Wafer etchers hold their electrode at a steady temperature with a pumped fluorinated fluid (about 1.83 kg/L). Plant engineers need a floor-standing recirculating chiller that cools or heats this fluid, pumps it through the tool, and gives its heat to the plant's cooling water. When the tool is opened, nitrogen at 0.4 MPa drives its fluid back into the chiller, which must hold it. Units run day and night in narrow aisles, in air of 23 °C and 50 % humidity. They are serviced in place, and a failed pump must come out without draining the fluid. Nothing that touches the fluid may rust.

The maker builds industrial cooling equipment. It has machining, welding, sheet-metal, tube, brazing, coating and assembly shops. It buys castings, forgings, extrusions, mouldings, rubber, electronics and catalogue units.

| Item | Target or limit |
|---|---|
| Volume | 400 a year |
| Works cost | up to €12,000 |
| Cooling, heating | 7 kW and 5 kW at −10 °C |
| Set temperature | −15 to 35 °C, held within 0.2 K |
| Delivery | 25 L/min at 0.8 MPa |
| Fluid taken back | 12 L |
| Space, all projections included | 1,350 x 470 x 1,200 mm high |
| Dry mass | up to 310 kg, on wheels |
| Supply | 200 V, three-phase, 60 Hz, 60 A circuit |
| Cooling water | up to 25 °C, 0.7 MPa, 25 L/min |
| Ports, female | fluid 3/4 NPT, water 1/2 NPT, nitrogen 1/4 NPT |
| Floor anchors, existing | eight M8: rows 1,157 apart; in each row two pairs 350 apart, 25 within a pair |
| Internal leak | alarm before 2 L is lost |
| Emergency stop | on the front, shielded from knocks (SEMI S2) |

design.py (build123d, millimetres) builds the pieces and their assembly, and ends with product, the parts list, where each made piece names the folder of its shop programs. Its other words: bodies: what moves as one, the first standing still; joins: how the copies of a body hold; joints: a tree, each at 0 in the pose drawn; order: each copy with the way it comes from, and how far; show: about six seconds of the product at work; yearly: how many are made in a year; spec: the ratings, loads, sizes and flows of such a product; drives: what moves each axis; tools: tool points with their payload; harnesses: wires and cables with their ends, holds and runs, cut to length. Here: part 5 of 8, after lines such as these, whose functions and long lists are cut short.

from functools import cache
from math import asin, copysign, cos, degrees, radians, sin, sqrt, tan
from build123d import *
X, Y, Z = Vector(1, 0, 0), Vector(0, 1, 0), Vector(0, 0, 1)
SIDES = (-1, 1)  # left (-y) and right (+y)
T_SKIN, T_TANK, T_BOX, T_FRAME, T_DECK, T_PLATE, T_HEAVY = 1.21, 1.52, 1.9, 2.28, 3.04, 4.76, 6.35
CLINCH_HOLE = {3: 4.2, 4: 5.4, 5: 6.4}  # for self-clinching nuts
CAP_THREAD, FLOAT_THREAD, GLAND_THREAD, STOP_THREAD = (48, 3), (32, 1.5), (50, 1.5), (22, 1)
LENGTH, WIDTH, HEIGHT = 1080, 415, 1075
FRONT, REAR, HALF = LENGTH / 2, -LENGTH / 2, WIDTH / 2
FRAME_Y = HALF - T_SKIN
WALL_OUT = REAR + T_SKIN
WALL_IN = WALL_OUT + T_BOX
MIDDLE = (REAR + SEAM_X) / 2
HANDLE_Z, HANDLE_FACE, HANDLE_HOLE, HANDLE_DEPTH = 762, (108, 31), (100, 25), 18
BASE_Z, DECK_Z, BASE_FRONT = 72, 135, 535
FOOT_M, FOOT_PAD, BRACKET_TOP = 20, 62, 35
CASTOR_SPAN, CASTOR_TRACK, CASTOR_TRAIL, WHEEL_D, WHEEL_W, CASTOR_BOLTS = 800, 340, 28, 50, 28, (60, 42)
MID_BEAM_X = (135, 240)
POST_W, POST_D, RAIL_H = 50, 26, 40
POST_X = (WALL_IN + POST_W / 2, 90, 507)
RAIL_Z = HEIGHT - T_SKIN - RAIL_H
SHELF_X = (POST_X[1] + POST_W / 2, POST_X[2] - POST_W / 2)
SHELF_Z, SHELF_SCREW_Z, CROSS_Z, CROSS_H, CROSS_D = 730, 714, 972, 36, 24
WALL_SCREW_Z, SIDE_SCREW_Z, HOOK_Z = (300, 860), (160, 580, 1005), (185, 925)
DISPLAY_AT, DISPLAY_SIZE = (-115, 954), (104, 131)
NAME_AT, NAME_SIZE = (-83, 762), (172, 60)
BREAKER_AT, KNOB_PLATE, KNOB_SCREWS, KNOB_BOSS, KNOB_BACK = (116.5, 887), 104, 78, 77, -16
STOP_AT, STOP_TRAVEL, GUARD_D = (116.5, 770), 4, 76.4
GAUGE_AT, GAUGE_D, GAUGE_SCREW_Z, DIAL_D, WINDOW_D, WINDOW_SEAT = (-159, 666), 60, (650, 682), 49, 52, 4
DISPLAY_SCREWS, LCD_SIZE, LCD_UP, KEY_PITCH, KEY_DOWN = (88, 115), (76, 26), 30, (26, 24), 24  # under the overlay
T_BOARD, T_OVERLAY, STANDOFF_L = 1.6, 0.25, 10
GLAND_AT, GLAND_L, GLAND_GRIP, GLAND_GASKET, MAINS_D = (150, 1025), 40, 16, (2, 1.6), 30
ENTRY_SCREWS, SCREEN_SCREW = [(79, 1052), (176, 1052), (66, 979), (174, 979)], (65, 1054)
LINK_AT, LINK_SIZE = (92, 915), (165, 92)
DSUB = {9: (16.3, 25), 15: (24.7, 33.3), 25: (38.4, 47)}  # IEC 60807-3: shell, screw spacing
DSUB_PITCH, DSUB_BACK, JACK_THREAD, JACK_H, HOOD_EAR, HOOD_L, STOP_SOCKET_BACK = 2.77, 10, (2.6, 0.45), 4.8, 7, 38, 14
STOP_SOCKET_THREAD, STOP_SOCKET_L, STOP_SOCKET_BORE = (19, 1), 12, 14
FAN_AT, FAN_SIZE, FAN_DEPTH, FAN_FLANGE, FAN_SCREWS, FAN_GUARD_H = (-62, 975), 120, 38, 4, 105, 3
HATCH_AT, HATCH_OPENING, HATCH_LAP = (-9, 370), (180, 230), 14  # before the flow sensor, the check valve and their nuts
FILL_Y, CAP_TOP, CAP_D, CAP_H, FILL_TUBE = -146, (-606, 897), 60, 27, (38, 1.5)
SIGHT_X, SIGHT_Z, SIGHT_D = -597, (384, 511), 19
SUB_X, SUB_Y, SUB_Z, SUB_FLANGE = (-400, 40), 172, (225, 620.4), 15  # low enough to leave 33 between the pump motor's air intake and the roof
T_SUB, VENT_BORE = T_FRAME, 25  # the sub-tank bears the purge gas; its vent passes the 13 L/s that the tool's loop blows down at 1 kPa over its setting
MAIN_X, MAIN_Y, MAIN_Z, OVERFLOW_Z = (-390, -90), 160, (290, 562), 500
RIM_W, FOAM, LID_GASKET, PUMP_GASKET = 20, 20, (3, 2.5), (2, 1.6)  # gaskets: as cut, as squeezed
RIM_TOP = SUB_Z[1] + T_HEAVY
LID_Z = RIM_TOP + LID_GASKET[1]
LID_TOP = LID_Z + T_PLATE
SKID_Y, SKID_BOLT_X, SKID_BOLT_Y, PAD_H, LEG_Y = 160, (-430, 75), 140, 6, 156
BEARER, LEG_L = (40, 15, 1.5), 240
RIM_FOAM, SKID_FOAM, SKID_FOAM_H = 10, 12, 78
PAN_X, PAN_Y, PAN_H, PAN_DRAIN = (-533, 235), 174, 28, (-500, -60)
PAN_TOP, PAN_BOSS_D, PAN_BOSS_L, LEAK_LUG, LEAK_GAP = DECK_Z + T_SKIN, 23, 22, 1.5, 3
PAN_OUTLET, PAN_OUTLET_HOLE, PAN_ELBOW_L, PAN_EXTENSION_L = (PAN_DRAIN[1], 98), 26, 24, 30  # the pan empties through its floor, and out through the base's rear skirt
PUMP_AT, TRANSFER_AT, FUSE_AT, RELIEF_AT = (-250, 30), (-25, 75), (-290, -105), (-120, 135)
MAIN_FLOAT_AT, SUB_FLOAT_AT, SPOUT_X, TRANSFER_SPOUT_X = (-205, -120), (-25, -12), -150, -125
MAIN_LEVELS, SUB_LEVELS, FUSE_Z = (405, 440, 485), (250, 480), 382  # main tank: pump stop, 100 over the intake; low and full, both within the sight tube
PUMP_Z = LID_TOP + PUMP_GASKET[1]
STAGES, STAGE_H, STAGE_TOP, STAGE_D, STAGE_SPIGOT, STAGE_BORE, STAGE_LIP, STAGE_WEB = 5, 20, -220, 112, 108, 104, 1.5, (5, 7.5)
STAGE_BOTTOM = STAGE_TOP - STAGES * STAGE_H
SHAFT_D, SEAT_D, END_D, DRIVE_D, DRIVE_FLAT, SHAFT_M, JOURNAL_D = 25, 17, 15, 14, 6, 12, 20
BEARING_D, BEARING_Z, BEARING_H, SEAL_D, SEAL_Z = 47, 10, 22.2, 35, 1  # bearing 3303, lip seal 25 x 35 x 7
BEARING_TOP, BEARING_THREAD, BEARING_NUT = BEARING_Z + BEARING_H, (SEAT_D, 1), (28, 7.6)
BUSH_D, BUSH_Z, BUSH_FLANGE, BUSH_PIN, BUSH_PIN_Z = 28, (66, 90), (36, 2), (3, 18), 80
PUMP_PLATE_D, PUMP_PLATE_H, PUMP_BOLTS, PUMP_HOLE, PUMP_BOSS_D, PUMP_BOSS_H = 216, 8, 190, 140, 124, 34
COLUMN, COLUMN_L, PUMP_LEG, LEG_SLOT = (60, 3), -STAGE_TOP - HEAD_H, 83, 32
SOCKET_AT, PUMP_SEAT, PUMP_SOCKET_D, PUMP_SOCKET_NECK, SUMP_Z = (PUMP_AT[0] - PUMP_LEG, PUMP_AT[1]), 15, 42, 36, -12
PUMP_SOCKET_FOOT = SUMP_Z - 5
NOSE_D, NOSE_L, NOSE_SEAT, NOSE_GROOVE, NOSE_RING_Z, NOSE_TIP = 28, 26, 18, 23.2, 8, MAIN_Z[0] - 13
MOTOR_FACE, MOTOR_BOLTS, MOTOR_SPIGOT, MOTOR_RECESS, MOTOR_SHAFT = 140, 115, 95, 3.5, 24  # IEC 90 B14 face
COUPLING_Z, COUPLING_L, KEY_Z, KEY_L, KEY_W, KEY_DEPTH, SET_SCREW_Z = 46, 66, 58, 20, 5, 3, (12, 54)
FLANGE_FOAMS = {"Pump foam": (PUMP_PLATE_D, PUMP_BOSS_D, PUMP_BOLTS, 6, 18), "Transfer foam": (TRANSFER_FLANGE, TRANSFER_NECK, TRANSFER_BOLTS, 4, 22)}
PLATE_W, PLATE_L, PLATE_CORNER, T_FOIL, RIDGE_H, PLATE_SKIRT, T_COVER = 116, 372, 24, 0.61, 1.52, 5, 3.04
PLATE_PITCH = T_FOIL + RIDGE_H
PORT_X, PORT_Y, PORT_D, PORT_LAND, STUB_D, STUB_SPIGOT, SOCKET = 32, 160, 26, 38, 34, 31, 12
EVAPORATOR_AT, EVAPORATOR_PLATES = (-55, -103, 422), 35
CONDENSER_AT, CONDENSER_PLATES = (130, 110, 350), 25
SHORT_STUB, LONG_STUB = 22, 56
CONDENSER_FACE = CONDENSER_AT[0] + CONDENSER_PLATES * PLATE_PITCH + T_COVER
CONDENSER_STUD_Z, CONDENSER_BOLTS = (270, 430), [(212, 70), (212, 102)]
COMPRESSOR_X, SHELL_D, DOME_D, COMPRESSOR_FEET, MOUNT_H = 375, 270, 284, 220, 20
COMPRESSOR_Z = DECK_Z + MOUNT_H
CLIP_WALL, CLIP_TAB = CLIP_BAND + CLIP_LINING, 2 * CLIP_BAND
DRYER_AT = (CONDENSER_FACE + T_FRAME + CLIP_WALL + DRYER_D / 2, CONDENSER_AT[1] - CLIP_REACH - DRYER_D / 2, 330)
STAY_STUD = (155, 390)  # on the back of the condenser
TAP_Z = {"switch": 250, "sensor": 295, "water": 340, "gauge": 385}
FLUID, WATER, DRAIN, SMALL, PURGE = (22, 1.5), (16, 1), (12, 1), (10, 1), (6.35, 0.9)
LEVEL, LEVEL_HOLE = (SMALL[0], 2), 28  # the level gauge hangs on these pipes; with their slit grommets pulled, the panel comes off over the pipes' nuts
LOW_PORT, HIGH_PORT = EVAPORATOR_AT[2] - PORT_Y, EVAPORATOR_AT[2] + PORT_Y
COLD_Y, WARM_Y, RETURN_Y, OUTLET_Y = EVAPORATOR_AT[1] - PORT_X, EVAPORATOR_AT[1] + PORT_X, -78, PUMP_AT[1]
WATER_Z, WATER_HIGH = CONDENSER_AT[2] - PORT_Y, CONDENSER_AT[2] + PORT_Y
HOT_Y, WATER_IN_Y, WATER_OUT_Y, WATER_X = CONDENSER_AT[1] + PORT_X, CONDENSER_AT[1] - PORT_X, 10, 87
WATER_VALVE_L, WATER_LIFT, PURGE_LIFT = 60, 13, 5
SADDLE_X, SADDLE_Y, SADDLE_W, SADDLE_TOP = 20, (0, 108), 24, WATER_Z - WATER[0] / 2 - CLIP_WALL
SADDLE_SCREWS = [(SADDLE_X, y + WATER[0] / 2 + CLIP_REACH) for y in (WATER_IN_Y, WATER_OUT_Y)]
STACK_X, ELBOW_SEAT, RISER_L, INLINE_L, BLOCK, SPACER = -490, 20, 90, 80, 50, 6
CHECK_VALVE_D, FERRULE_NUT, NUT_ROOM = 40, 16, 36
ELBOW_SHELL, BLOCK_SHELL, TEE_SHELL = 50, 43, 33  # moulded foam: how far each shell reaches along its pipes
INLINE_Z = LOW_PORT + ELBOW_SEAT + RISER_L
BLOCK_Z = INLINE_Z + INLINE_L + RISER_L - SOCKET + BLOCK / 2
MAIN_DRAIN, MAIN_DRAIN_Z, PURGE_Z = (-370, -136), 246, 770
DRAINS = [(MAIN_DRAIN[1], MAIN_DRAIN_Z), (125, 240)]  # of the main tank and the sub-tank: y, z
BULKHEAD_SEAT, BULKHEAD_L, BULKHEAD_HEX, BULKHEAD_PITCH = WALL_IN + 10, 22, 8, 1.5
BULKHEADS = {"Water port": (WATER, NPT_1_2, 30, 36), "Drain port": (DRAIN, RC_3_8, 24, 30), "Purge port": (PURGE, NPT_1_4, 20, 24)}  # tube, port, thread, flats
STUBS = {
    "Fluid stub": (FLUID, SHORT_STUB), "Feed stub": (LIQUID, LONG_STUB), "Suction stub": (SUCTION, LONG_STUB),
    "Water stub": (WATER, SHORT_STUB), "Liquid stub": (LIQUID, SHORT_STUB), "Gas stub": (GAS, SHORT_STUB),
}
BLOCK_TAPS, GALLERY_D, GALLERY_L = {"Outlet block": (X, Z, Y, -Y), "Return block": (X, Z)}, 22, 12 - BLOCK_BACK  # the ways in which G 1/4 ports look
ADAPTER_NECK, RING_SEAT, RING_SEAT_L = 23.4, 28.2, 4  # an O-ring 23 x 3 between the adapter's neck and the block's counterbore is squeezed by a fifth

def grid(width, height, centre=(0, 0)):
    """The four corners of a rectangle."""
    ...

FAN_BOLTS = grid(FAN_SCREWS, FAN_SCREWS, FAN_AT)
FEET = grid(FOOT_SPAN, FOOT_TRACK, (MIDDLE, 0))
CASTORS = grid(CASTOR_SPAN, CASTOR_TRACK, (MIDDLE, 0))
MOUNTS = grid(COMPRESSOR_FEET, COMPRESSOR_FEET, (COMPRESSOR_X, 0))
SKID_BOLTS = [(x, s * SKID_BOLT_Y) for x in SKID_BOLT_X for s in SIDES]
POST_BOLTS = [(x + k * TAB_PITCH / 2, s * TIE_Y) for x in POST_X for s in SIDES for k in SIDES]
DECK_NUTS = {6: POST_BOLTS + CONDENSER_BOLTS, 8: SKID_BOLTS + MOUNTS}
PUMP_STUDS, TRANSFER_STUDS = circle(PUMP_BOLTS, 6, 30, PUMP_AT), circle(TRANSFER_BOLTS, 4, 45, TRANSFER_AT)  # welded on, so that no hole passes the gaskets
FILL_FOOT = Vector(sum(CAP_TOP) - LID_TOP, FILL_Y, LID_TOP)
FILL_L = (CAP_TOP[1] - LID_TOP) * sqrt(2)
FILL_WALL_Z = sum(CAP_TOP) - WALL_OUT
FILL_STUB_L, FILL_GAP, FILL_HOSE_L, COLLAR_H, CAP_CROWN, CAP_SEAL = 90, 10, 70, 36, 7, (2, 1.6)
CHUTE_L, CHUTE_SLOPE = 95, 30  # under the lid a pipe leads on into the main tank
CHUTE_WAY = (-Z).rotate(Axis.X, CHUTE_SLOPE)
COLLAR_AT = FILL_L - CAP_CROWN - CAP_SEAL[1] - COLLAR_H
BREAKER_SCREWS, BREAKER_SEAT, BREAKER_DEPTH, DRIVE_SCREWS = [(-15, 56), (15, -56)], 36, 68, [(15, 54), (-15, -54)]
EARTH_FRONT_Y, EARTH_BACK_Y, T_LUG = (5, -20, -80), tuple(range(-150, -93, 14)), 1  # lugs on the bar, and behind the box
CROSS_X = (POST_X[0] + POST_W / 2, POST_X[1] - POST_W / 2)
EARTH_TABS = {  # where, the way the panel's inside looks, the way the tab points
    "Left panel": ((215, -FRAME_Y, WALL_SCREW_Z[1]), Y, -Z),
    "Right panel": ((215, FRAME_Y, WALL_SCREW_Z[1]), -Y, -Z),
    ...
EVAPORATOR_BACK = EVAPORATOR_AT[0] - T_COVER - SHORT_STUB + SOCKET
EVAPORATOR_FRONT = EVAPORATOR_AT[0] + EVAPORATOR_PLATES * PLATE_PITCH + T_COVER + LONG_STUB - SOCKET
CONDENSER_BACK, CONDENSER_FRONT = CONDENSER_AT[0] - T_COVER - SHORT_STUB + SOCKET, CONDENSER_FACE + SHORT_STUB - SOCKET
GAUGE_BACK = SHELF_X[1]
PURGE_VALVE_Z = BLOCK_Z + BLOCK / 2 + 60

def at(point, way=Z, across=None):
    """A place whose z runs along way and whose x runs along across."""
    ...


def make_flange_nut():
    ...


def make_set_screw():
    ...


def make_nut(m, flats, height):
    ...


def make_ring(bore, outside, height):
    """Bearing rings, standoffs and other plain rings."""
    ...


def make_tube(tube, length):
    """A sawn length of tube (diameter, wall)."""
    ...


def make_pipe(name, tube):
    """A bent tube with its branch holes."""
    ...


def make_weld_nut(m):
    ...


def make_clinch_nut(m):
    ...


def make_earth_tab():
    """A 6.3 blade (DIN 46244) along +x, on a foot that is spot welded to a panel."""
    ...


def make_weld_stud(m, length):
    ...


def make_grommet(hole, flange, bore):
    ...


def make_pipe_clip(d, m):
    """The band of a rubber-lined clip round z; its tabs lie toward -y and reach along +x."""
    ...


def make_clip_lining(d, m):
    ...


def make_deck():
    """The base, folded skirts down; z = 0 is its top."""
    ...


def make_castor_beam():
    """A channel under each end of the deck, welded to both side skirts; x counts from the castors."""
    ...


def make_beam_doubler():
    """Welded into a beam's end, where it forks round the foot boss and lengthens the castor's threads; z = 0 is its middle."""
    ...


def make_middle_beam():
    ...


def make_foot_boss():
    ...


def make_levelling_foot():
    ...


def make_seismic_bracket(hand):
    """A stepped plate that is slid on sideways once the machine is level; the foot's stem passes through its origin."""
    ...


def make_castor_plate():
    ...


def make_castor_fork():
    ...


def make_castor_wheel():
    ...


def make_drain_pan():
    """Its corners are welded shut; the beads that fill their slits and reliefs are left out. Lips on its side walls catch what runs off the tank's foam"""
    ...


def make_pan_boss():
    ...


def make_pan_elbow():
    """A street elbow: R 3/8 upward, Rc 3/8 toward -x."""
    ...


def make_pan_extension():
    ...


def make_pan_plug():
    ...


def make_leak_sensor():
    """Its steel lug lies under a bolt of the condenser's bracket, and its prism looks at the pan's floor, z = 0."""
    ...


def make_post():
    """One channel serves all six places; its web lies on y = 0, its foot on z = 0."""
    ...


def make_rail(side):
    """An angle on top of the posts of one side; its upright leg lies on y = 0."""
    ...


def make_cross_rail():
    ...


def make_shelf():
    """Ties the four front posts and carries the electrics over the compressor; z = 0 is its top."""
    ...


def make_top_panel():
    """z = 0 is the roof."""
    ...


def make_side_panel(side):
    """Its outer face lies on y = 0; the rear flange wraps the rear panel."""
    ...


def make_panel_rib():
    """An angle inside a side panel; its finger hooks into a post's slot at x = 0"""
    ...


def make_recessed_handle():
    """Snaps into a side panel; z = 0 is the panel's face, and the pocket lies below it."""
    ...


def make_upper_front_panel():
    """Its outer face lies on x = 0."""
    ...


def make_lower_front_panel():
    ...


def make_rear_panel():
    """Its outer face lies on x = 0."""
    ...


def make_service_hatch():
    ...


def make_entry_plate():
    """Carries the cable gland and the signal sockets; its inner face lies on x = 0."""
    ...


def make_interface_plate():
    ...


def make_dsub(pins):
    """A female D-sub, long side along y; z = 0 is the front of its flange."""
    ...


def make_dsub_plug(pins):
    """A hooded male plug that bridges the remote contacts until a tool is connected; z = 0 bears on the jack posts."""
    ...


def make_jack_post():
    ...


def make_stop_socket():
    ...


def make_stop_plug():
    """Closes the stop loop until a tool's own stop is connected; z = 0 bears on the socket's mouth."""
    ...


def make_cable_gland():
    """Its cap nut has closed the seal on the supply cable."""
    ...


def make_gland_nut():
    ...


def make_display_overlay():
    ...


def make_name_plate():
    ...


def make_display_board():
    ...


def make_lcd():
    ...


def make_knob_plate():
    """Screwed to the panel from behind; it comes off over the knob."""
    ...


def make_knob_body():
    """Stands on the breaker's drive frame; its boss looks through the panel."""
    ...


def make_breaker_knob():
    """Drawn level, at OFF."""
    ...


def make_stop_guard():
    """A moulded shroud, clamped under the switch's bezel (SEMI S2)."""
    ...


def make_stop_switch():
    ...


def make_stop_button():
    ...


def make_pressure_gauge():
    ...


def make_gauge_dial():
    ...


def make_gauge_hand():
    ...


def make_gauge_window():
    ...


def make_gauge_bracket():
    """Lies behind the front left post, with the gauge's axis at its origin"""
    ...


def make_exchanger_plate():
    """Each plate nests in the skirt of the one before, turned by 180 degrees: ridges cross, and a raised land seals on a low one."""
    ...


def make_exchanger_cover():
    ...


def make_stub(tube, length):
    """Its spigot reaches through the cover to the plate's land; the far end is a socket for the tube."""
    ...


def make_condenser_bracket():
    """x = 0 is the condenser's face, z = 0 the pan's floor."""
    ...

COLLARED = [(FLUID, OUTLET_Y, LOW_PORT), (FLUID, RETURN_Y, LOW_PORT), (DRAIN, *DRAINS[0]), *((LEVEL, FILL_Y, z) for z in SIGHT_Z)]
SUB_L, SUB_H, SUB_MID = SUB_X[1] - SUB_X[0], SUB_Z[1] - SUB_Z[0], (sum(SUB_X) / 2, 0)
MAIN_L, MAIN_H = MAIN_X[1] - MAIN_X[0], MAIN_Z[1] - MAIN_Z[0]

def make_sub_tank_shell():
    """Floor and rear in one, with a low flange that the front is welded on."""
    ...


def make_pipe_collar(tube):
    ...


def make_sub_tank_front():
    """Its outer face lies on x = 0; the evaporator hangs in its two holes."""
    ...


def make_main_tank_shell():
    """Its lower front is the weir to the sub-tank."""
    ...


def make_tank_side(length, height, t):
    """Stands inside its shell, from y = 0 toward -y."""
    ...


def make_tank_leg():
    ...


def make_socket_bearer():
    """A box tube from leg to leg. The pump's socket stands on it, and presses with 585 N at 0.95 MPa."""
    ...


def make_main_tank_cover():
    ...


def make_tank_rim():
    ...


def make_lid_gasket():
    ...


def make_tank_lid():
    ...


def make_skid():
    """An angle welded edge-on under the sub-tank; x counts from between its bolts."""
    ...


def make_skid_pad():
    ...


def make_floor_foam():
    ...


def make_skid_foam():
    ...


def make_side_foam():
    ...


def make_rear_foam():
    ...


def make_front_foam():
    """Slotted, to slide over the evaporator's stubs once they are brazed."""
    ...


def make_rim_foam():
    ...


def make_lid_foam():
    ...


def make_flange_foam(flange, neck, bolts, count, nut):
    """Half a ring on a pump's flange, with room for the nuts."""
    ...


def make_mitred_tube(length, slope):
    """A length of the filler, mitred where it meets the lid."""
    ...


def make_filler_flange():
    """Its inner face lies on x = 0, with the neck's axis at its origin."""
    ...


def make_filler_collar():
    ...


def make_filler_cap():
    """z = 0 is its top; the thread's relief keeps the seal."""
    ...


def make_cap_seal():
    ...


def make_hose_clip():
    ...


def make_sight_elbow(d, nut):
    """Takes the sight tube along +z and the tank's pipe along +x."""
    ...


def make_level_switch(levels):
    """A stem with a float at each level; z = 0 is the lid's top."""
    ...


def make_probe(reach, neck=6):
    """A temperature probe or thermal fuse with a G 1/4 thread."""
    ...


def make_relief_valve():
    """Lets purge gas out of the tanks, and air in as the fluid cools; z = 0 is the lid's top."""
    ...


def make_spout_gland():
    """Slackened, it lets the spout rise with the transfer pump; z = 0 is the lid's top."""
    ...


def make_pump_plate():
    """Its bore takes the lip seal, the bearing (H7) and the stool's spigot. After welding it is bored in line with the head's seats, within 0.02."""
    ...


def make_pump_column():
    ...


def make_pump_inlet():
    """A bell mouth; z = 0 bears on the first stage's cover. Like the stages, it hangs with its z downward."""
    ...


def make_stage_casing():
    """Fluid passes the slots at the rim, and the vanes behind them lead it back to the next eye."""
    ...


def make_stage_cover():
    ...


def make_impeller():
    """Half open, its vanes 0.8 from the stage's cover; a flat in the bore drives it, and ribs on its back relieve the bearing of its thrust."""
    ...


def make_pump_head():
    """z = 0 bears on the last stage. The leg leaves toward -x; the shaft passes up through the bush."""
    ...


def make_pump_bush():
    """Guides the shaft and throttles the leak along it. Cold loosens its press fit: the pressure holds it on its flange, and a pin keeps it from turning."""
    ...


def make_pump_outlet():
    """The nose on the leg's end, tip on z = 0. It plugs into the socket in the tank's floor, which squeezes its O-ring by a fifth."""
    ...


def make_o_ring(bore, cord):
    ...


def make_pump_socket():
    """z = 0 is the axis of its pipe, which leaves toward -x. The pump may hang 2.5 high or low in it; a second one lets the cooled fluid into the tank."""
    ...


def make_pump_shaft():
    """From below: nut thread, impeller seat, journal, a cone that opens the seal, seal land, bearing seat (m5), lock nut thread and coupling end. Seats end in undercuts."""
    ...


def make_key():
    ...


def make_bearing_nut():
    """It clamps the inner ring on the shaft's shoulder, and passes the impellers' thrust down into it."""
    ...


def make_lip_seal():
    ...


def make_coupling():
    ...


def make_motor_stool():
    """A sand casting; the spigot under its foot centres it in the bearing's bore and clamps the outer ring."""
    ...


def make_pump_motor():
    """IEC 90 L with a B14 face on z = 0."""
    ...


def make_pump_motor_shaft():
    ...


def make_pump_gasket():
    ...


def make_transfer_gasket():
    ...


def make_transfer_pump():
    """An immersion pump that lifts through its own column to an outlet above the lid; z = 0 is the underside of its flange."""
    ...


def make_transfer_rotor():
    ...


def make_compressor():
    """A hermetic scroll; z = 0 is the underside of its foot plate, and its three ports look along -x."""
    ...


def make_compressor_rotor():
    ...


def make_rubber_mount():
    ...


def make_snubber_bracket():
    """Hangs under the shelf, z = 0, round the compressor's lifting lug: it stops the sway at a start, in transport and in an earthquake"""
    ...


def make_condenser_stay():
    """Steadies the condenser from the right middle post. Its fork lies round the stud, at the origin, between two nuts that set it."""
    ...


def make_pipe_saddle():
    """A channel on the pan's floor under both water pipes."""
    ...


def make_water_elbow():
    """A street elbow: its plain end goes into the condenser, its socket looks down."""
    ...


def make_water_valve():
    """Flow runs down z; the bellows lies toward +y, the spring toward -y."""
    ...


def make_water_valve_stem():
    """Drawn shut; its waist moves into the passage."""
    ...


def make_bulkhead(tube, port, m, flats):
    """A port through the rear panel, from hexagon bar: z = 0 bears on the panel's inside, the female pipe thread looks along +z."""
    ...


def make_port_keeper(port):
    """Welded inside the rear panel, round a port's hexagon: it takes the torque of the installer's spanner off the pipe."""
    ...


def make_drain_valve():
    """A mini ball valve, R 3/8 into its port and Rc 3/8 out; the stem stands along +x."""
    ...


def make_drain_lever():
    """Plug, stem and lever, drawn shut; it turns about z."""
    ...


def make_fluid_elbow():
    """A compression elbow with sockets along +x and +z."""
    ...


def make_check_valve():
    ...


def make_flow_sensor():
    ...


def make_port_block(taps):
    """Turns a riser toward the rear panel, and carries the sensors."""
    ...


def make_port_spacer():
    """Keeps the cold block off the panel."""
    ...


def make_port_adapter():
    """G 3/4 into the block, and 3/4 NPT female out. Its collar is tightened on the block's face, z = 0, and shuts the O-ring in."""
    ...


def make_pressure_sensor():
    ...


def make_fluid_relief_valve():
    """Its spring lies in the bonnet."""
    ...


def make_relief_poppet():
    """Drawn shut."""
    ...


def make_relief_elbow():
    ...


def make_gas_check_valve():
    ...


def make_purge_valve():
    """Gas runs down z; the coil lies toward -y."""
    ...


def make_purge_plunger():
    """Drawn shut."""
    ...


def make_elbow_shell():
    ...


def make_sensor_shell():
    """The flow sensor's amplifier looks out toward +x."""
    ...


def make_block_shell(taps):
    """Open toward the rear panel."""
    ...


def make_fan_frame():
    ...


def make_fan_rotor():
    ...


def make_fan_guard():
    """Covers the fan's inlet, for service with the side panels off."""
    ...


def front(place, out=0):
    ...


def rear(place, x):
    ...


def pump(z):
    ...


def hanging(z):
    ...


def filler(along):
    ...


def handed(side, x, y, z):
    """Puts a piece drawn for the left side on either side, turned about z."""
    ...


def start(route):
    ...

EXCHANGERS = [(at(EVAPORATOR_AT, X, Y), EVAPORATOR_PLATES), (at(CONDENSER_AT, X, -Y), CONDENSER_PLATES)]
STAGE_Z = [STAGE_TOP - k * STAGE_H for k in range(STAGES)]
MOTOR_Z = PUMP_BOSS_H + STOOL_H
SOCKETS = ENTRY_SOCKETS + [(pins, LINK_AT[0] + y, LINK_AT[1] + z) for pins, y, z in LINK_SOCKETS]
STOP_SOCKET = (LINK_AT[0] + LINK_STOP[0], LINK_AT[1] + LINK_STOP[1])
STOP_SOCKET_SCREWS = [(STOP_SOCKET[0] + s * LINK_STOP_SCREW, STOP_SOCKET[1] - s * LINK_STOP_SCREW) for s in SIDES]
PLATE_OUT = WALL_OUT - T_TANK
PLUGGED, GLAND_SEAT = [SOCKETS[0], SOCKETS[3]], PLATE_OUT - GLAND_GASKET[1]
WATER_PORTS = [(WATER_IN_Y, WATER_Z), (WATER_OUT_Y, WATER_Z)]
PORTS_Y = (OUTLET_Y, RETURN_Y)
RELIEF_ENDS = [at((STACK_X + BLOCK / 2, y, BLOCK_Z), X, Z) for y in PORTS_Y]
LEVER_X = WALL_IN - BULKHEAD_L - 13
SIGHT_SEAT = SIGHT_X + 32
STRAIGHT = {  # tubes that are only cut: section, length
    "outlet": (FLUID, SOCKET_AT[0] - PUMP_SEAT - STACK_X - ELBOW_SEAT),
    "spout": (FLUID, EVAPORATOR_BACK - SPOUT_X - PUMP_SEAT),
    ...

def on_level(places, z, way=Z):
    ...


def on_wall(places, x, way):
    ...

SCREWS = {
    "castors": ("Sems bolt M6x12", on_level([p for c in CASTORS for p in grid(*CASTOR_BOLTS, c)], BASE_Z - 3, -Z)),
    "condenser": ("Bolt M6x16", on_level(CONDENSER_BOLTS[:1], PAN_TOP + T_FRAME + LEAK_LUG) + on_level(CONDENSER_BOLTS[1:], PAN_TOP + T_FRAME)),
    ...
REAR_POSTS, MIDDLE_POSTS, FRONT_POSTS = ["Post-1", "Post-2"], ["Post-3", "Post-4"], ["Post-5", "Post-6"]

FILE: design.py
CLINCHED = {  # screws that go into clinch nuts: what they clamp, and the piece that carries each nut
    "rails": (T_FRAME, ["Left rail" if y < 0 else "Right rail" for _, y in POST_BOLTS]),
    "earth frame": (T_LUG, ["Left rail"]),
    "earth panels": (T_LUG, [*MIDDLE_POSTS, "Post-2", "Post-6", "Cross rail-2"]),
    "shelf": (T_BOX, MIDDLE_POSTS + FRONT_POSTS),
    "cross rails": (T_BOX, REAR_POSTS + MIDDLE_POSTS),
    "valve clips": (CLIP_TAB, ["Valve plate"] * 2),
    "valve plate": (T_FRAME, ["Valve plate"] * 2),
    "snubber": (T_BOX, ["Snubber bracket"] * 2),
    "box stays": (T_FRAME, ["Power box"] * 4 + FRONT_POSTS),
    "box strap": (T_BOX, ["Control box"] * 2 + ["Power box"] * 2),
    "boxes": (T_BOX, ["Shelf"] * 6),
    "power gear": (1, ["Power box"] * 4),
    "earth bar": (T_PLATE, ["Power box"] * 2),
    "breaker": (BREAKER_SEAT, ["Power box"] * 2),
    "interlock": (T_BOX, ["Power box"] * 2),
    "control gear": (1, ["Control box"] * 4),
    "trough": (T_SKIN, ["Cross rail-1", "Cross rail-2"]),
    "gauge": (T_BOX, ["Post-5"] * 2),
    "stay": (T_FRAME, ["Post-3"] * 2),
    "condenser stay": (T_DECK, ["Post-4"] * 2),
    "wire rails": (T_FRAME, ["Post-1"] * 2 + ["Post-3"] * 2),
    "rear panel": (T_BOX, sorted(REAR_POSTS * 2)),
    "sides": (T_SKIN + T_BOX, sorted(REAR_POSTS * 3)),
    "fronts": (T_SKIN, sorted(FRONT_POSTS * 4)),
    "top": (T_SKIN, ["Left rail"] * 3 + ["Right rail"] * 3 + ["Rear panel"] * 2),
    "hatch": (T_SKIN, ["Rear panel"] * 4),
    **{use: (T_TANK, ["Rear panel"] * 4) for use in ("entry plate", "filler", "interface plate")},
}


def size_of(use):
    return int(SCREWS[use][0].rpartition("M")[2][0])


CLINCH_NUTS = {m: [(host, Vector(point) - way * (grip + (T_FRAME if host.startswith(("Post", "Left", "Right", "Valve", "Snubber")) else T_BOX)), -way)
                   for use, (grip, hosts) in CLINCHED.items() if size_of(use) == m for host, (point, way) in zip(hosts, SCREWS[use][1], strict=True)] for m in CLINCH_HOLE}
FLANGE_NUTS = [  # on the condenser's stay, the pump, the condenser's bracket and the dryer's clip
    *on_wall([STAY_STUD], SHELF_X[0] + T_DECK, X), *on_wall([STAY_STUD], SHELF_X[0], -X), *on_level(PUMP_STUDS, PUMP_Z + PUMP_PLATE_H),
    *on_wall([(CONDENSER_AT[1], z) for z in CONDENSER_STUD_Z], CONDENSER_FACE + T_FRAME, X), *on_wall([(CONDENSER_AT[1], DRYER_AT[2])], CONDENSER_FACE + T_FRAME + CLIP_TAB, X),
]
LOCK_NUTS = {  # what each holds, where it bears, and the way it looks
    m: [(use, *place) for use, places in uses.items() for place in places] for m, uses in {
        3: {"stop socket": on_wall(STOP_SOCKET_SCREWS, WALL_OUT + 3, X)},
        4: {"fan": on_wall(FAN_BOLTS, WALL_IN + FAN_FLANGE, X) + on_wall(FAN_BOLTS, WALL_IN + FAN_DEPTH - FAN_FLANGE, -X)},
        5: {"transfer pump": on_level(TRANSFER_STUDS, PUMP_Z + 6), "water clips": on_level(SADDLE_SCREWS, SADDLE_TOP - T_FRAME, -Z)},
    }.items()
}


def seats(piece):
    return [at(point, way) for kind, places in SCREWS.values() if kind == piece for point, way in places]


if __name__ == "__main__":
    assembly = Compound(children=[
        Pos(Z=DECK_Z) * make_deck(),  # Deck-1
        *[Pos(MIDDLE + s * CASTOR_SPAN / 2, 0, BASE_Z) * Rot(Z=90 - 90 * s) * make_castor_beam() for s in SIDES],  # Castor beam
        Pos(MID_BEAM_X[0], 0, BASE_Z) * make_middle_beam(),  # Middle beam-1
        *[at((x, y, BASE_Z + T_DECK + T_PLATE / 2), Z * copysign(1, x * y), X * copysign(1, x)) * make_beam_doubler() for x, y in CASTORS],  # Beam doubler
        *[Pos(*p, BASE_Z + T_DECK) * make_foot_boss() for p in FEET],  # Foot boss
        *[at((*p, DECK_Z - T_DECK), -Z) * make_weld_nut(6) for p in DECK_NUTS[6]],  # Weld nut M6
        *[at((*p, DECK_Z - T_DECK), -Z) * make_weld_nut(8) for p in DECK_NUTS[8]],  # Weld nut M8
        *[Pos(*p) * make_levelling_foot() for p in FEET],  # Levelling foot
        *[at((*p, BASE_Z), -Z) * make_nut(FOOT_M, 30, 10) for p in FEET],  # Foot lock nut
        *[Pos(x, y) * Rot(Z=180 * (x < 0)) * make_seismic_bracket(1) for x, y in FEET if x * y < 0],  # Left seismic bracket
        *[Pos(x, y) * Rot(Z=180 * (x < 0)) * make_seismic_bracket(-1) for x, y in FEET if x * y > 0],  # Right seismic bracket
        *[Pos(*p) * make_castor_plate() for p in CASTORS],  # Castor plate
        *[Pos(*p) * make_castor_fork() for p in CASTORS],  # Castor fork
        *[at((x - CASTOR_TRAIL, y, WHEEL_D / 2), Y) * make_castor_wheel() for x, y in CASTORS],  # Castor wheel
        Pos(Z=DECK_Z) * make_drain_pan(),  # Drain pan-1
        at((*PAN_DRAIN, DECK_Z), -Z) * make_pan_boss(),  # Pan boss-1
        Pos(*PAN_DRAIN, PAN_OUTLET[1]) * make_pan_elbow(),  # Pan elbow-1
        rear(PAN_OUTLET, PAN_DRAIN[0] - PAN_ELBOW_L) * make_pan_extension(),  # Pan extension-1
        rear(PAN_OUTLET, PAN_DRAIN[0] - PAN_ELBOW_L - PAN_EXTENSION_L) * make_pan_plug(),  # Pan plug-1

        *[handed(s, x, FRAME_Y, DECK_Z) * make_post() for x in POST_X for s in SIDES],  # Post
        Pos(0, -FRAME_Y, RAIL_Z) * make_rail(-1),  # Left rail-1
        Pos(0, FRAME_Y, RAIL_Z) * make_rail(1),  # Right rail-1
        *[Pos(x, 0, CROSS_Z) * Rot(Z=turn) * make_cross_rail() for x, turn in zip(CROSS_X, (0, 180))],  # Cross rail
        Pos(Z=SHELF_Z) * make_shelf(),  # Shelf-1
        *[at(*place) * make_clinch_nut(3) for _, *place in CLINCH_NUTS[3]],  # Clinch nut M3
        *[at(*place) * make_clinch_nut(4) for _, *place in CLINCH_NUTS[4]],  # Clinch nut M4
        *[at(*place) * make_clinch_nut(5) for _, *place in CLINCH_NUTS[5]],  # Clinch nut M5

        Pos(Z=HEIGHT) * make_top_panel(),  # Top panel-1
        Pos(Y=-HALF) * make_side_panel(-1),  # Left panel-1
        Pos(Y=HALF) * make_side_panel(1),  # Right panel-1
        *[Pos(x - POST_W / 2, s * FRAME_Y, z) * Rot(X=90 + 90 * s) * make_panel_rib() for s in SIDES for x in POST_X[1:] for z in HOOK_Z],  # Panel rib
        *[at((MIDDLE, s * HALF, HANDLE_Z), Y * s) * make_recessed_handle() for s in SIDES],  # Recessed handle
        Pos(FRONT) * make_upper_front_panel(),  # Upper front panel-1
        Pos(FRONT) * make_lower_front_panel(),  # Lower front panel-1
        Pos(WALL_OUT) * make_rear_panel(),  # Rear panel-1
        rear(HATCH_AT, WALL_OUT) * make_service_hatch(),  # Service hatch-1
        Pos(WALL_OUT) * make_entry_plate(),  # Entry plate-1
        Pos(WALL_OUT, *LINK_AT) * make_interface_plate(),  # Interface plate-1
        *[rear(p, WALL_OUT) * make_dsub(25) for pins, *p in SOCKETS if pins == 25],  # Socket 25
        *[rear(p, WALL_OUT) * make_dsub(15) for pins, *p in SOCKETS if pins == 15],  # Socket 15
        *[rear(p, WALL_OUT) * make_dsub(9) for pins, *p in SOCKETS if pins == 9],  # Socket 9
        *[rear((y, z + s * DSUB[pins][1] / 2), PLATE_OUT) * make_jack_post() for pins, y, z in SOCKETS for s in SIDES],  # Jack post
        rear(STOP_SOCKET, WALL_OUT) * make_stop_socket(),  # Stop socket-1
        rear(STOP_SOCKET, WALL_OUT - STOP_SOCKET_L) * make_stop_plug(),  # Stop plug-1
        *[rear(p, PLATE_OUT - JACK_H) * make_dsub_plug(25) for pins, *p in PLUGGED if pins == 25],  # Plug 25
        *[rear(p, PLATE_OUT - JACK_H) * make_dsub_plug(15) for pins, *p in PLUGGED if pins == 15],  # Plug 15
        rear(GLAND_AT, GLAND_SEAT) * make_cable_gland(),  # Cable gland-1
        rear(GLAND_AT, GLAND_SEAT + sum(GLAND_GASKET) / 2) * make_ring(GLAND_THREAD[0] + 0.2, 60, GLAND_GASKET[0]),  # Gland gasket-1
        at((WALL_OUT, *GLAND_AT), X) * make_gland_nut(),  # Gland nut-1
        at((WALL_IN, *FAN_AT), X) * make_fan_frame(),  # Fan frame-1

        at((WALL_IN, *FAN_AT), X) * make_fan_rotor(),  # Fan rotor-1
        at((WALL_IN + FAN_DEPTH, *FAN_AT), X) * make_fan_guard(),  # Fan guard-1
        at((WALL_IN + T_LUG, *SCREEN_SCREW), X) * make_nut(4, 7, 3.2),  # Nut M4-1
        *[at(*place) * make_earth_tab() for place in EARTH_TABS.values()],  # Earth tab

        front(DISPLAY_AT) * make_display_overlay(),  # Display overlay-1
        front(NAME_AT) * make_name_plate(),  # Name plate-1
        front(DISPLAY_AT, -STANDOFF_L - T_BOARD) * make_display_board(),  # Display board-1
        front((DISPLAY_AT[0], DISPLAY_AT[1] + LCD_UP), -STANDOFF_L) * make_lcd(),  # Display module-1
        *[rear(p, FRONT) * make_ring(3, 4.2, STANDOFF_L) for p in grid(*DISPLAY_SCREWS, DISPLAY_AT)],  # Standoff
        front(BREAKER_AT) * make_knob_plate(),  # Knob plate-1
        front(BREAKER_AT) * make_knob_body(),  # Knob body-1
        front(BREAKER_AT) * make_breaker_knob(),  # Breaker knob-1
        front(STOP_AT) * make_stop_guard(),  # Stop guard-1
        front(STOP_AT) * make_stop_switch(),  # Stop switch-1
        front(STOP_AT) * make_stop_button(),  # Stop button-1
        rear(STOP_AT, FRONT - T_SKIN) * make_nut(STOP_THREAD[0], 27, 5),  # Stop nut-1
        front(GAUGE_AT) * make_pressure_gauge(),  # Pressure gauge-1
        front(GAUGE_AT) * make_gauge_dial(),  # Gauge dial-1
        front(GAUGE_AT) * make_gauge_hand(),  # Gauge hand-1
        front(GAUGE_AT) * make_gauge_window(),  # Gauge window-1
        front(GAUGE_AT, GAUGE_BACK - FRONT) * make_gauge_bracket(),  # Gauge bracket-1
        rear(GAUGE_AT, GAUGE_BACK - T_BOX) * make_nut(12, 18, 6),  # Thin nut M12-1

        *[frame * Pos(Z=k * PLATE_PITCH) * Rot(Z=180 * k) * make_exchanger_plate() for frame, count in EXCHANGERS for k in range(count)],  # Exchanger plate
        *[frame * end * make_exchanger_cover() for frame, count in EXCHANGERS for end in (Pos(Z=-T_COVER) * Rot(Z=180), Pos(Z=count * PLATE_PITCH))],  # Exchanger cover
        *[rear((WARM_Y, z), EVAPORATOR_AT[0] - T_COVER) * make_stub(*STUBS["Fluid stub"]) for z in (LOW_PORT, HIGH_PORT)],  # Fluid stub
        at((EVAPORATOR_FRONT + SOCKET - LONG_STUB, COLD_Y, LOW_PORT), X) * make_stub(*STUBS["Feed stub"]),  # Feed stub-1
        at((EVAPORATOR_FRONT + SOCKET - LONG_STUB, COLD_Y, HIGH_PORT), X) * make_stub(*STUBS["Suction stub"]),  # Suction stub-1
        *[rear((WATER_IN_Y, z), CONDENSER_AT[0] - T_COVER) * make_stub(*STUBS["Water stub"]) for z in (WATER_Z, WATER_HIGH)],  # Water stub
        at((CONDENSER_FACE, HOT_Y, WATER_Z), X) * make_stub(*STUBS["Liquid stub"]),  # Liquid stub-1
        at((CONDENSER_FACE, HOT_Y, WATER_HIGH), X) * make_stub(*STUBS["Gas stub"]),  # Gas stub-1
        *[at((CONDENSER_FACE, CONDENSER_AT[1], z), X) * make_weld_stud(6, 12) for z in (*CONDENSER_STUD_Z, DRYER_AT[2])],  # Weld stud M6x12
        rear(STAY_STUD, CONDENSER_AT[0] - T_COVER) * make_weld_stud(6, 20),  # Weld stud M6x20-1
        Pos(CONDENSER_FACE, 0, PAN_TOP) * make_condenser_bracket(),  # Condenser bracket-1
        at((SHELF_X[0], *STAY_STUD), X) * make_condenser_stay(),  # Condenser stay-1
        *[at(*place) * make_flange_nut() for place in FLANGE_NUTS],  # Flange nut M6
        Pos(*CONDENSER_BOLTS[0], PAN_TOP) * make_leak_sensor(),  # Leak sensor-1

        Pos(Z=SUB_Z[0]) * make_sub_tank_shell(),  # Sub tank shell-1
        Pos(SUB_X[1], 0, SUB_Z[0]) * make_sub_tank_front(),  # Sub tank front-1
        *[Pos(SUB_X[0], y, SUB_Z[0]) * make_tank_side(SUB_L, SUB_H, T_SUB) for y in (T_SUB - SUB_Y, SUB_Y)],  # Sub tank side
        *[rear(p, SUB_X[0]) * make_pipe_collar(FLUID) for tube, *p in COLLARED if tube == FLUID],  # Fluid collar
        *[rear(p, SUB_X[0]) * make_pipe_collar(DRAIN) for tube, *p in COLLARED if tube == DRAIN],  # Drain collar
        *[rear(p, SUB_X[0]) * make_pipe_collar(LEVEL) for tube, *p in COLLARED if tube == LEVEL],  # Level collar
        Pos(Z=SUB_Z[1]) * make_tank_rim(),  # Tank rim-1
        *[handed(s, sum(SKID_BOLT_X) / 2, SKID_Y, PAN_TOP + PAD_H) * make_skid() for s in SIDES],  # Skid
        *[Pos(*p, PAN_TOP) * make_skid_pad() for p in SKID_BOLTS],  # Skid pad
        *[handed(s, sum(MAIN_X) / 2, LEG_Y, SUB_Z[0] + T_SUB) * make_tank_leg() for s in SIDES],  # Tank leg
        at((SOCKET_AT[0], 0, LOW_PORT + PUMP_SOCKET_FOOT - BEARER[1] / 2), Y) * make_socket_bearer(),  # Socket bearer-1
        Pos(Z=MAIN_Z[0]) * make_main_tank_shell(),  # Main tank shell-1
        *[Pos(MAIN_X[0], y, MAIN_Z[0]) * make_tank_side(MAIN_L, MAIN_H, T_TANK) for y in (T_TANK - MAIN_Y, MAIN_Y)],  # Main tank side
        Pos(Z=MAIN_Z[1]) * make_main_tank_cover(),  # Main tank cover-1
        Pos(Z=(RIM_TOP + LID_Z - LID_GASKET[0]) / 2) * make_lid_gasket(),  # Lid gasket-1
        Pos(Z=LID_Z) * make_tank_lid(),  # Tank lid-1
        Pos(*SUB_MID, SUB_Z[0] - FOAM) * make_floor_foam(),  # Floor foam-1
        *[at((SUB_MID[0], s * y, SUB_Z[0] - SKID_FOAM_H / 2), Y * s * k) * make_skid_foam() for s in SIDES for y, k in ((SKID_Y, 1), (SKID_Y - T_FRAME, -1))],  # Skid foam
        *[at((SUB_MID[0], s * SUB_Y, sum(SUB_Z) / 2), Y * s) * make_side_foam() for s in SIDES],  # Side foam
        Pos(SUB_X[0] - FOAM, 0, SUB_Z[0]) * make_rear_foam(),  # Rear foam-1
        Pos(SUB_X[1], 0, SUB_Z[0]) * make_front_foam(),  # Front foam-1
        Pos(Z=LID_TOP - FOAM) * make_rim_foam(),  # Rim foam-1
        Pos(Z=LID_TOP) * make_lid_foam(),  # Lid foam-1
        *[pump(PUMP_PLATE_H) * Rot(Z=turn) * make_flange_foam(*FLANGE_FOAMS["Pump foam"]) for turn in (180, 0)],  # Pump foam
        *[Pos(*TRANSFER_AT, PUMP_Z + 6) * Rot(Z=turn) * make_flange_foam(*FLANGE_FOAMS["Transfer foam"]) for turn in (180, 0)],  # Transfer foam
        Pos(*MAIN_FLOAT_AT, LID_TOP) * make_level_switch(MAIN_LEVELS),  # Main level switch-1
        Pos(*SUB_FLOAT_AT, LID_TOP) * make_level_switch(SUB_LEVELS),  # Sub level switch-1
        Pos(*FUSE_AT, LID_TOP) * make_probe(round(LID_TOP - FUSE_Z), FOAM + 2),  # Thermal fuse-1
        Pos(*RELIEF_AT, LID_TOP) * make_relief_valve(),  # Relief valve-1
        filler(0) * make_mitred_tube(FILL_STUB_L, 45),  # Filler stub-1
        at(FILL_FOOT - Z * T_PLATE, CHUTE_WAY, -X) * make_mitred_tube(CHUTE_L, CHUTE_SLOPE),  # Filler chute-1
        filler(FILL_STUB_L + (FILL_GAP - FILL_HOSE_L) / 2) * make_tube(*STRAIGHT["filler hose"]),  # Filler hose-1
        *[filler(FILL_STUB_L + FILL_GAP / 2 + s * 22) * make_hose_clip() for s in SIDES],  # Hose clip
        filler(FILL_STUB_L + FILL_GAP) * make_tube(*STRAIGHT["filler neck"]),  # Filler neck-1
        Pos(WALL_OUT, FILL_Y, FILL_WALL_Z) * make_filler_flange(),  # Filler flange-1
        filler(COLLAR_AT) * make_filler_collar(),  # Filler collar-1
        filler(FILL_L) * make_filler_cap(),  # Filler cap-1
        filler(FILL_L - CAP_CROWN) * make_cap_seal(),  # Cap seal-1
        *[at((SIGHT_SEAT, FILL_Y, z), X) * make_tube(*STRAIGHT["level"]) for z in SIGHT_Z],  # Level pipe
        *[at((WALL_OUT, FILL_Y, z), X) * make_grommet(LEVEL_HOLE, LEVEL_HOLE + 4, LEVEL[0]) for z in SIGHT_Z],  # Pipe grommet
        Pos(SIGHT_X, FILL_Y, SIGHT_Z[0]) * make_sight_elbow(32, 14),  # Lower sight elbow-1
        at((SIGHT_X, FILL_Y, SIGHT_Z[1]), -Z) * make_sight_elbow(22, 0),  # Upper sight elbow-1
        Pos(SIGHT_X, FILL_Y, SIGHT_Z[0] + SOCKET) * make_tube(*STRAIGHT["sight"]),  # Sight tube-1

        pump(0) * make_pump_plate(),  # Pump plate-1
        pump(-COLUMN_L) * make_pump_column(),  # Pump column-1
        pump(STAGE_TOP) * make_pump_head(),  # Pump head-1
        pump(STAGE_TOP) * make_pump_bush(),  # Pump bush-1
        pump(STAGE_TOP) * at((COLUMN[0] / 2, 0, BUSH_PIN_Z), -X) * make_ring(1.8, *BUSH_PIN),  # Spring pin-1
        *[hanging(z) * make_stage_casing() for z in STAGE_Z],  # Stage casing
        *[hanging(z) * make_impeller() for z in STAGE_Z],  # Impeller
        *[pump(z - STAGE_H) * make_stage_cover() for z in STAGE_Z],  # Stage cover
        hanging(STAGE_BOTTOM) * make_nut(SHAFT_M, 18, 6),  # Thin nut M12-2
        hanging(STAGE_BOTTOM) * make_pump_inlet(),  # Pump inlet-1
        start("pump leg") * make_pipe("pump leg", FLUID),  # Pump leg-1
        Pos(*SOCKET_AT, NOSE_TIP) * make_pump_outlet(),  # Pump outlet-1
        Pos(*SOCKET_AT, NOSE_TIP + NOSE_RING_Z) * make_o_ring(23, 3),  # Nose ring-1
        *[Pos(*p, LOW_PORT) * Rot(Z=turn) * make_pump_socket() for p, turn in ((SOCKET_AT, 0), ((SPOUT_X, WARM_Y), 180))],  # Pump socket
        pump(0) * make_pump_shaft(),  # Pump shaft-1
        pump(SEAL_Z) * make_lip_seal(),  # Lip seal-1
        pump(BEARING_Z) * make_ring(SEAT_D, 26.6, BEARING_H),  # Bearing inner ring-1
        pump(BEARING_Z) * make_ring(27.2, BEARING_D, BEARING_H),  # Bearing outer ring-1
        pump(BEARING_TOP) * make_bearing_nut(),  # Bearing nut-1
        pump(KEY_Z) * make_key(),  # Key-1
        *[Pos(*p, LID_TOP) * make_weld_stud(6, 20) for p in PUMP_STUDS],  # Weld stud M6x20
        *[Pos(*p, LID_TOP) * make_weld_stud(5, 16) for p in TRANSFER_STUDS],  # Weld stud M5x16
        pump(COUPLING_Z) * make_coupling(),  # Coupling-1
        *[pump(COUPLING_Z) * at((0, -d / 2 - 8, z), -Y) * make_set_screw() for d, z in zip((END_D, MOTOR_SHAFT), SET_SCREW_Z)],  # Set screw
        pump(PUMP_BOSS_H) * make_motor_stool(),  # Motor stool-1
        pump(MOTOR_Z) * make_pump_motor(),  # Pump motor-1
        pump(MOTOR_Z) * make_pump_motor_shaft(),  # Pump motor shaft-1
        pump(-sum(PUMP_GASKET) / 2) * make_pump_gasket(),  # Pump gasket-1
        Pos(*TRANSFER_AT, PUMP_Z - sum(PUMP_GASKET) / 2) * make_transfer_gasket(),  # Transfer gasket-1
        Pos(*TRANSFER_AT, PUMP_Z) * make_transfer_pump(),  # Transfer pump-1
        Pos(*TRANSFER_AT, PUMP_Z) * make_transfer_rotor(),  # Transfer rotor-1
        start("transfer spout") * make_pipe("transfer spout", SMALL),  # Transfer spout-1
        Pos(TRANSFER_SPOUT_X, TRANSFER_AT[1], LID_TOP) * make_spout_gland(),  # Spout gland-1

        rear((OUTLET_Y, LOW_PORT), SOCKET_AT[0] - PUMP_SEAT) * make_tube(*STRAIGHT["outlet"]),  # Outlet pipe-1
        start("return") * make_pipe("return", FLUID),  # Return pipe-1
        rear((WARM_Y, LOW_PORT), EVAPORATOR_BACK) * make_tube(*STRAIGHT["spout"]),  # Evaporator spout-1
        *[Pos(STACK_X, y, LOW_PORT) * make_fluid_elbow() for y in PORTS_Y],  # Fluid elbow
        *[Pos(STACK_X, y, z) * make_tube(*STRAIGHT["riser"]) for z in (INLINE_Z - RISER_L, INLINE_Z + INLINE_L) for y in PORTS_Y],  # Riser
        *[Pos(STACK_X, y, z) * make_tube(*STRAIGHT["riser foam"]) for z in (LOW_PORT + ELBOW_SHELL, INLINE_Z + INLINE_L + FERRULE_NUT) for y in PORTS_Y],  # Riser foam
        Pos(STACK_X, OUTLET_Y, INLINE_Z) * make_check_valve(),  # Check valve-1
        Pos(STACK_X, OUTLET_Y, INLINE_Z - FERRULE_NUT) * make_tube(*STRAIGHT["valve foam"]),  # Valve foam-1
        *[rear((y, LOW_PORT), SUB_X[0] - FOAM) * make_tube(*STRAIGHT["pipe foam"]) for y in PORTS_Y],  # Pipe foam
        Pos(STACK_X, RETURN_Y, INLINE_Z) * make_flow_sensor(),  # Flow sensor-1
        Pos(STACK_X, OUTLET_Y, BLOCK_Z) * make_port_block(BLOCK_TAPS["Outlet block"]),  # Outlet block-1
        Pos(STACK_X, RETURN_Y, BLOCK_Z) * make_port_block(BLOCK_TAPS["Return block"]),  # Return block-1
        *[at((STACK_X, y, LOW_PORT), way, across) * make_elbow_shell() for y in PORTS_Y for way, across in ((Y, Z), (-Y, X))],  # Elbow shell
        *[at((STACK_X, RETURN_Y, INLINE_Z + INLINE_L / 2), -X * s) * make_sensor_shell() for s in SIDES],  # Sensor shell
        *[at((STACK_X, OUTLET_Y, BLOCK_Z), -Y * s) * make_block_shell(BLOCK_TAPS["Outlet block"]) for s in SIDES],  # Outlet shell
        *[at((STACK_X, RETURN_Y, BLOCK_Z), -Y * s) * make_block_shell(BLOCK_TAPS["Return block"]) for s in SIDES],  # Return shell
        *[rear(p, SUB_X[0] - FOAM) * make_tube(*STRAIGHT["drain foam"]) for p in DRAINS],  # Drain foam
        *[rear((FILL_Y, z), SUB_X[0] - FOAM) * make_tube(*STRAIGHT["level foam"]) for z in SIGHT_Z],  # Level foam
        *[at((WALL_IN, y, BLOCK_Z), X) * make_port_spacer() for y in PORTS_Y],  # Port spacer
        *[rear((y, BLOCK_Z), WALL_IN + SPACER) * make_port_adapter() for y in PORTS_Y],  # Port adapter
        *[rear((y, BLOCK_Z), WALL_IN + SPACER + RING_SEAT_L / 2) * make_o_ring(23, 3) for y in PORTS_Y],  # Port ring
        RELIEF_ENDS[0] * make_fluid_relief_valve(),  # Fluid relief valve-1
        RELIEF_ENDS[0] * make_relief_poppet(),  # Relief poppet-1
        RELIEF_ENDS[1] * make_relief_elbow(),  # Relief elbow-1
        start("relief") * make_pipe("relief", PURGE),  # Relief pipe-1
        at((STACK_X, OUTLET_Y - BLOCK / 2, BLOCK_Z), -Y) * make_probe(27),  # Temperature sensor-1
        at((STACK_X, RETURN_Y, BLOCK_Z + BLOCK / 2)) * make_probe(27),  # Temperature sensor-2
        at((STACK_X, OUTLET_Y + BLOCK / 2, BLOCK_Z), Y) * make_pressure_sensor(),  # Fluid pressure sensor-1
        Pos(STACK_X, OUTLET_Y, BLOCK_Z + BLOCK / 2) * make_gas_check_valve(),  # Gas check valve-1
        Pos(STACK_X, OUTLET_Y, PURGE_VALVE_Z) * make_purge_valve(),  # Purge valve-1
        at((STACK_X, OUTLET_Y, PURGE_VALVE_Z), Y) * make_purge_plunger(),  # Purge plunger-1
        start("purge") * make_pipe("purge", PURGE),  # Purge pipe-1
        rear((OUTLET_Y, PURGE_Z), WALL_IN) * make_bulkhead(*BULKHEADS["Purge port"]),  # Purge port-1
        rear((OUTLET_Y, PURGE_Z), WALL_OUT) * make_nut(20, 30, 10),  # Thin nut M20-1
        at((WALL_IN, OUTLET_Y, PURGE_Z), X) * make_port_keeper("Purge port"),  # Purge keeper-1
        start("main drain") * make_pipe("main drain", DRAIN),  # Main drain pipe-1
        at((BULKHEAD_SEAT, *DRAINS[1]), X) * make_tube(*STRAIGHT["sub drain"]),  # Sub drain pipe-1
        *[rear(p, WALL_IN) * make_bulkhead(*BULKHEADS["Drain port"]) for p in DRAINS],  # Drain port
        *[rear(p, WALL_OUT) * make_nut(24, 36, 12) for p in DRAINS],  # Thin nut M24
        *[at((WALL_IN, *p), X) * make_port_keeper("Drain port") for p in DRAINS],  # Drain keeper
        *[at((WALL_IN - BULKHEAD_L, *p), -X, Z) * make_drain_valve() for p in DRAINS],  # Drain valve
        *[at((LEVER_X, *p), Z, Y) * make_drain_lever() for p in DRAINS],  # Drain lever

        at((BULKHEAD_SEAT, *WATER_PORTS[0]), X) * make_tube(*STRAIGHT["water inlet"]),  # Water inlet pipe-1
        Pos(CONDENSER_BACK, WATER_IN_Y, WATER_HIGH) * make_water_elbow(),  # Water elbow-1
        Pos(WATER_X, WATER_IN_Y, TAP_Z["water"] + WATER_VALVE_L / 2) * make_tube(*STRAIGHT["water drop"]),  # Water drop pipe-1
        Pos(WATER_X, WATER_IN_Y, TAP_Z["water"]) * make_water_valve(),  # Water valve-1
        at((WATER_X, WATER_IN_Y, TAP_Z["water"]), Y) * make_water_valve_stem(),  # Water valve stem-1
        start("water out") * make_pipe("water out", WATER),  # Water outlet pipe-1
        *[rear(p, WALL_IN) * make_bulkhead(*BULKHEADS["Water port"]) for p in WATER_PORTS],  # Water port
        *[rear(p, WALL_OUT) * make_nut(30, 46, 15) for p in WATER_PORTS],  # Thin nut M30
        *[at((WALL_IN, *p), X) * make_port_keeper("Water port") for p in WATER_PORTS],  # Water keeper
        Pos(SADDLE_X, 0, PAN_TOP) * make_pipe_saddle(),  # Pipe saddle-1
        *[at((SADDLE_X, *p), X) * make_pipe_clip(WATER[0], 5) for p in WATER_PORTS],  # Water pipe clip
        *[at((SADDLE_X, *p), X) * make_clip_lining(WATER[0], 5) for p in WATER_PORTS],  # Water pipe lining

        *[Pos(*p, DECK_Z) * make_rubber_mount() for p in MOUNTS],  # Rubber mount
        Pos(COMPRESSOR_X, 0, COMPRESSOR_Z) * make_compressor(),  # Compressor-1

        Pos(COMPRESSOR_X, 0, COMPRESSOR_Z) * make_compressor_rotor(),  # Compressor rotor-1
        Pos(COMPRESSOR_X, 0, SHELF_Z - T_BOX) * make_snubber_bracket(),  # Snubber bracket-1
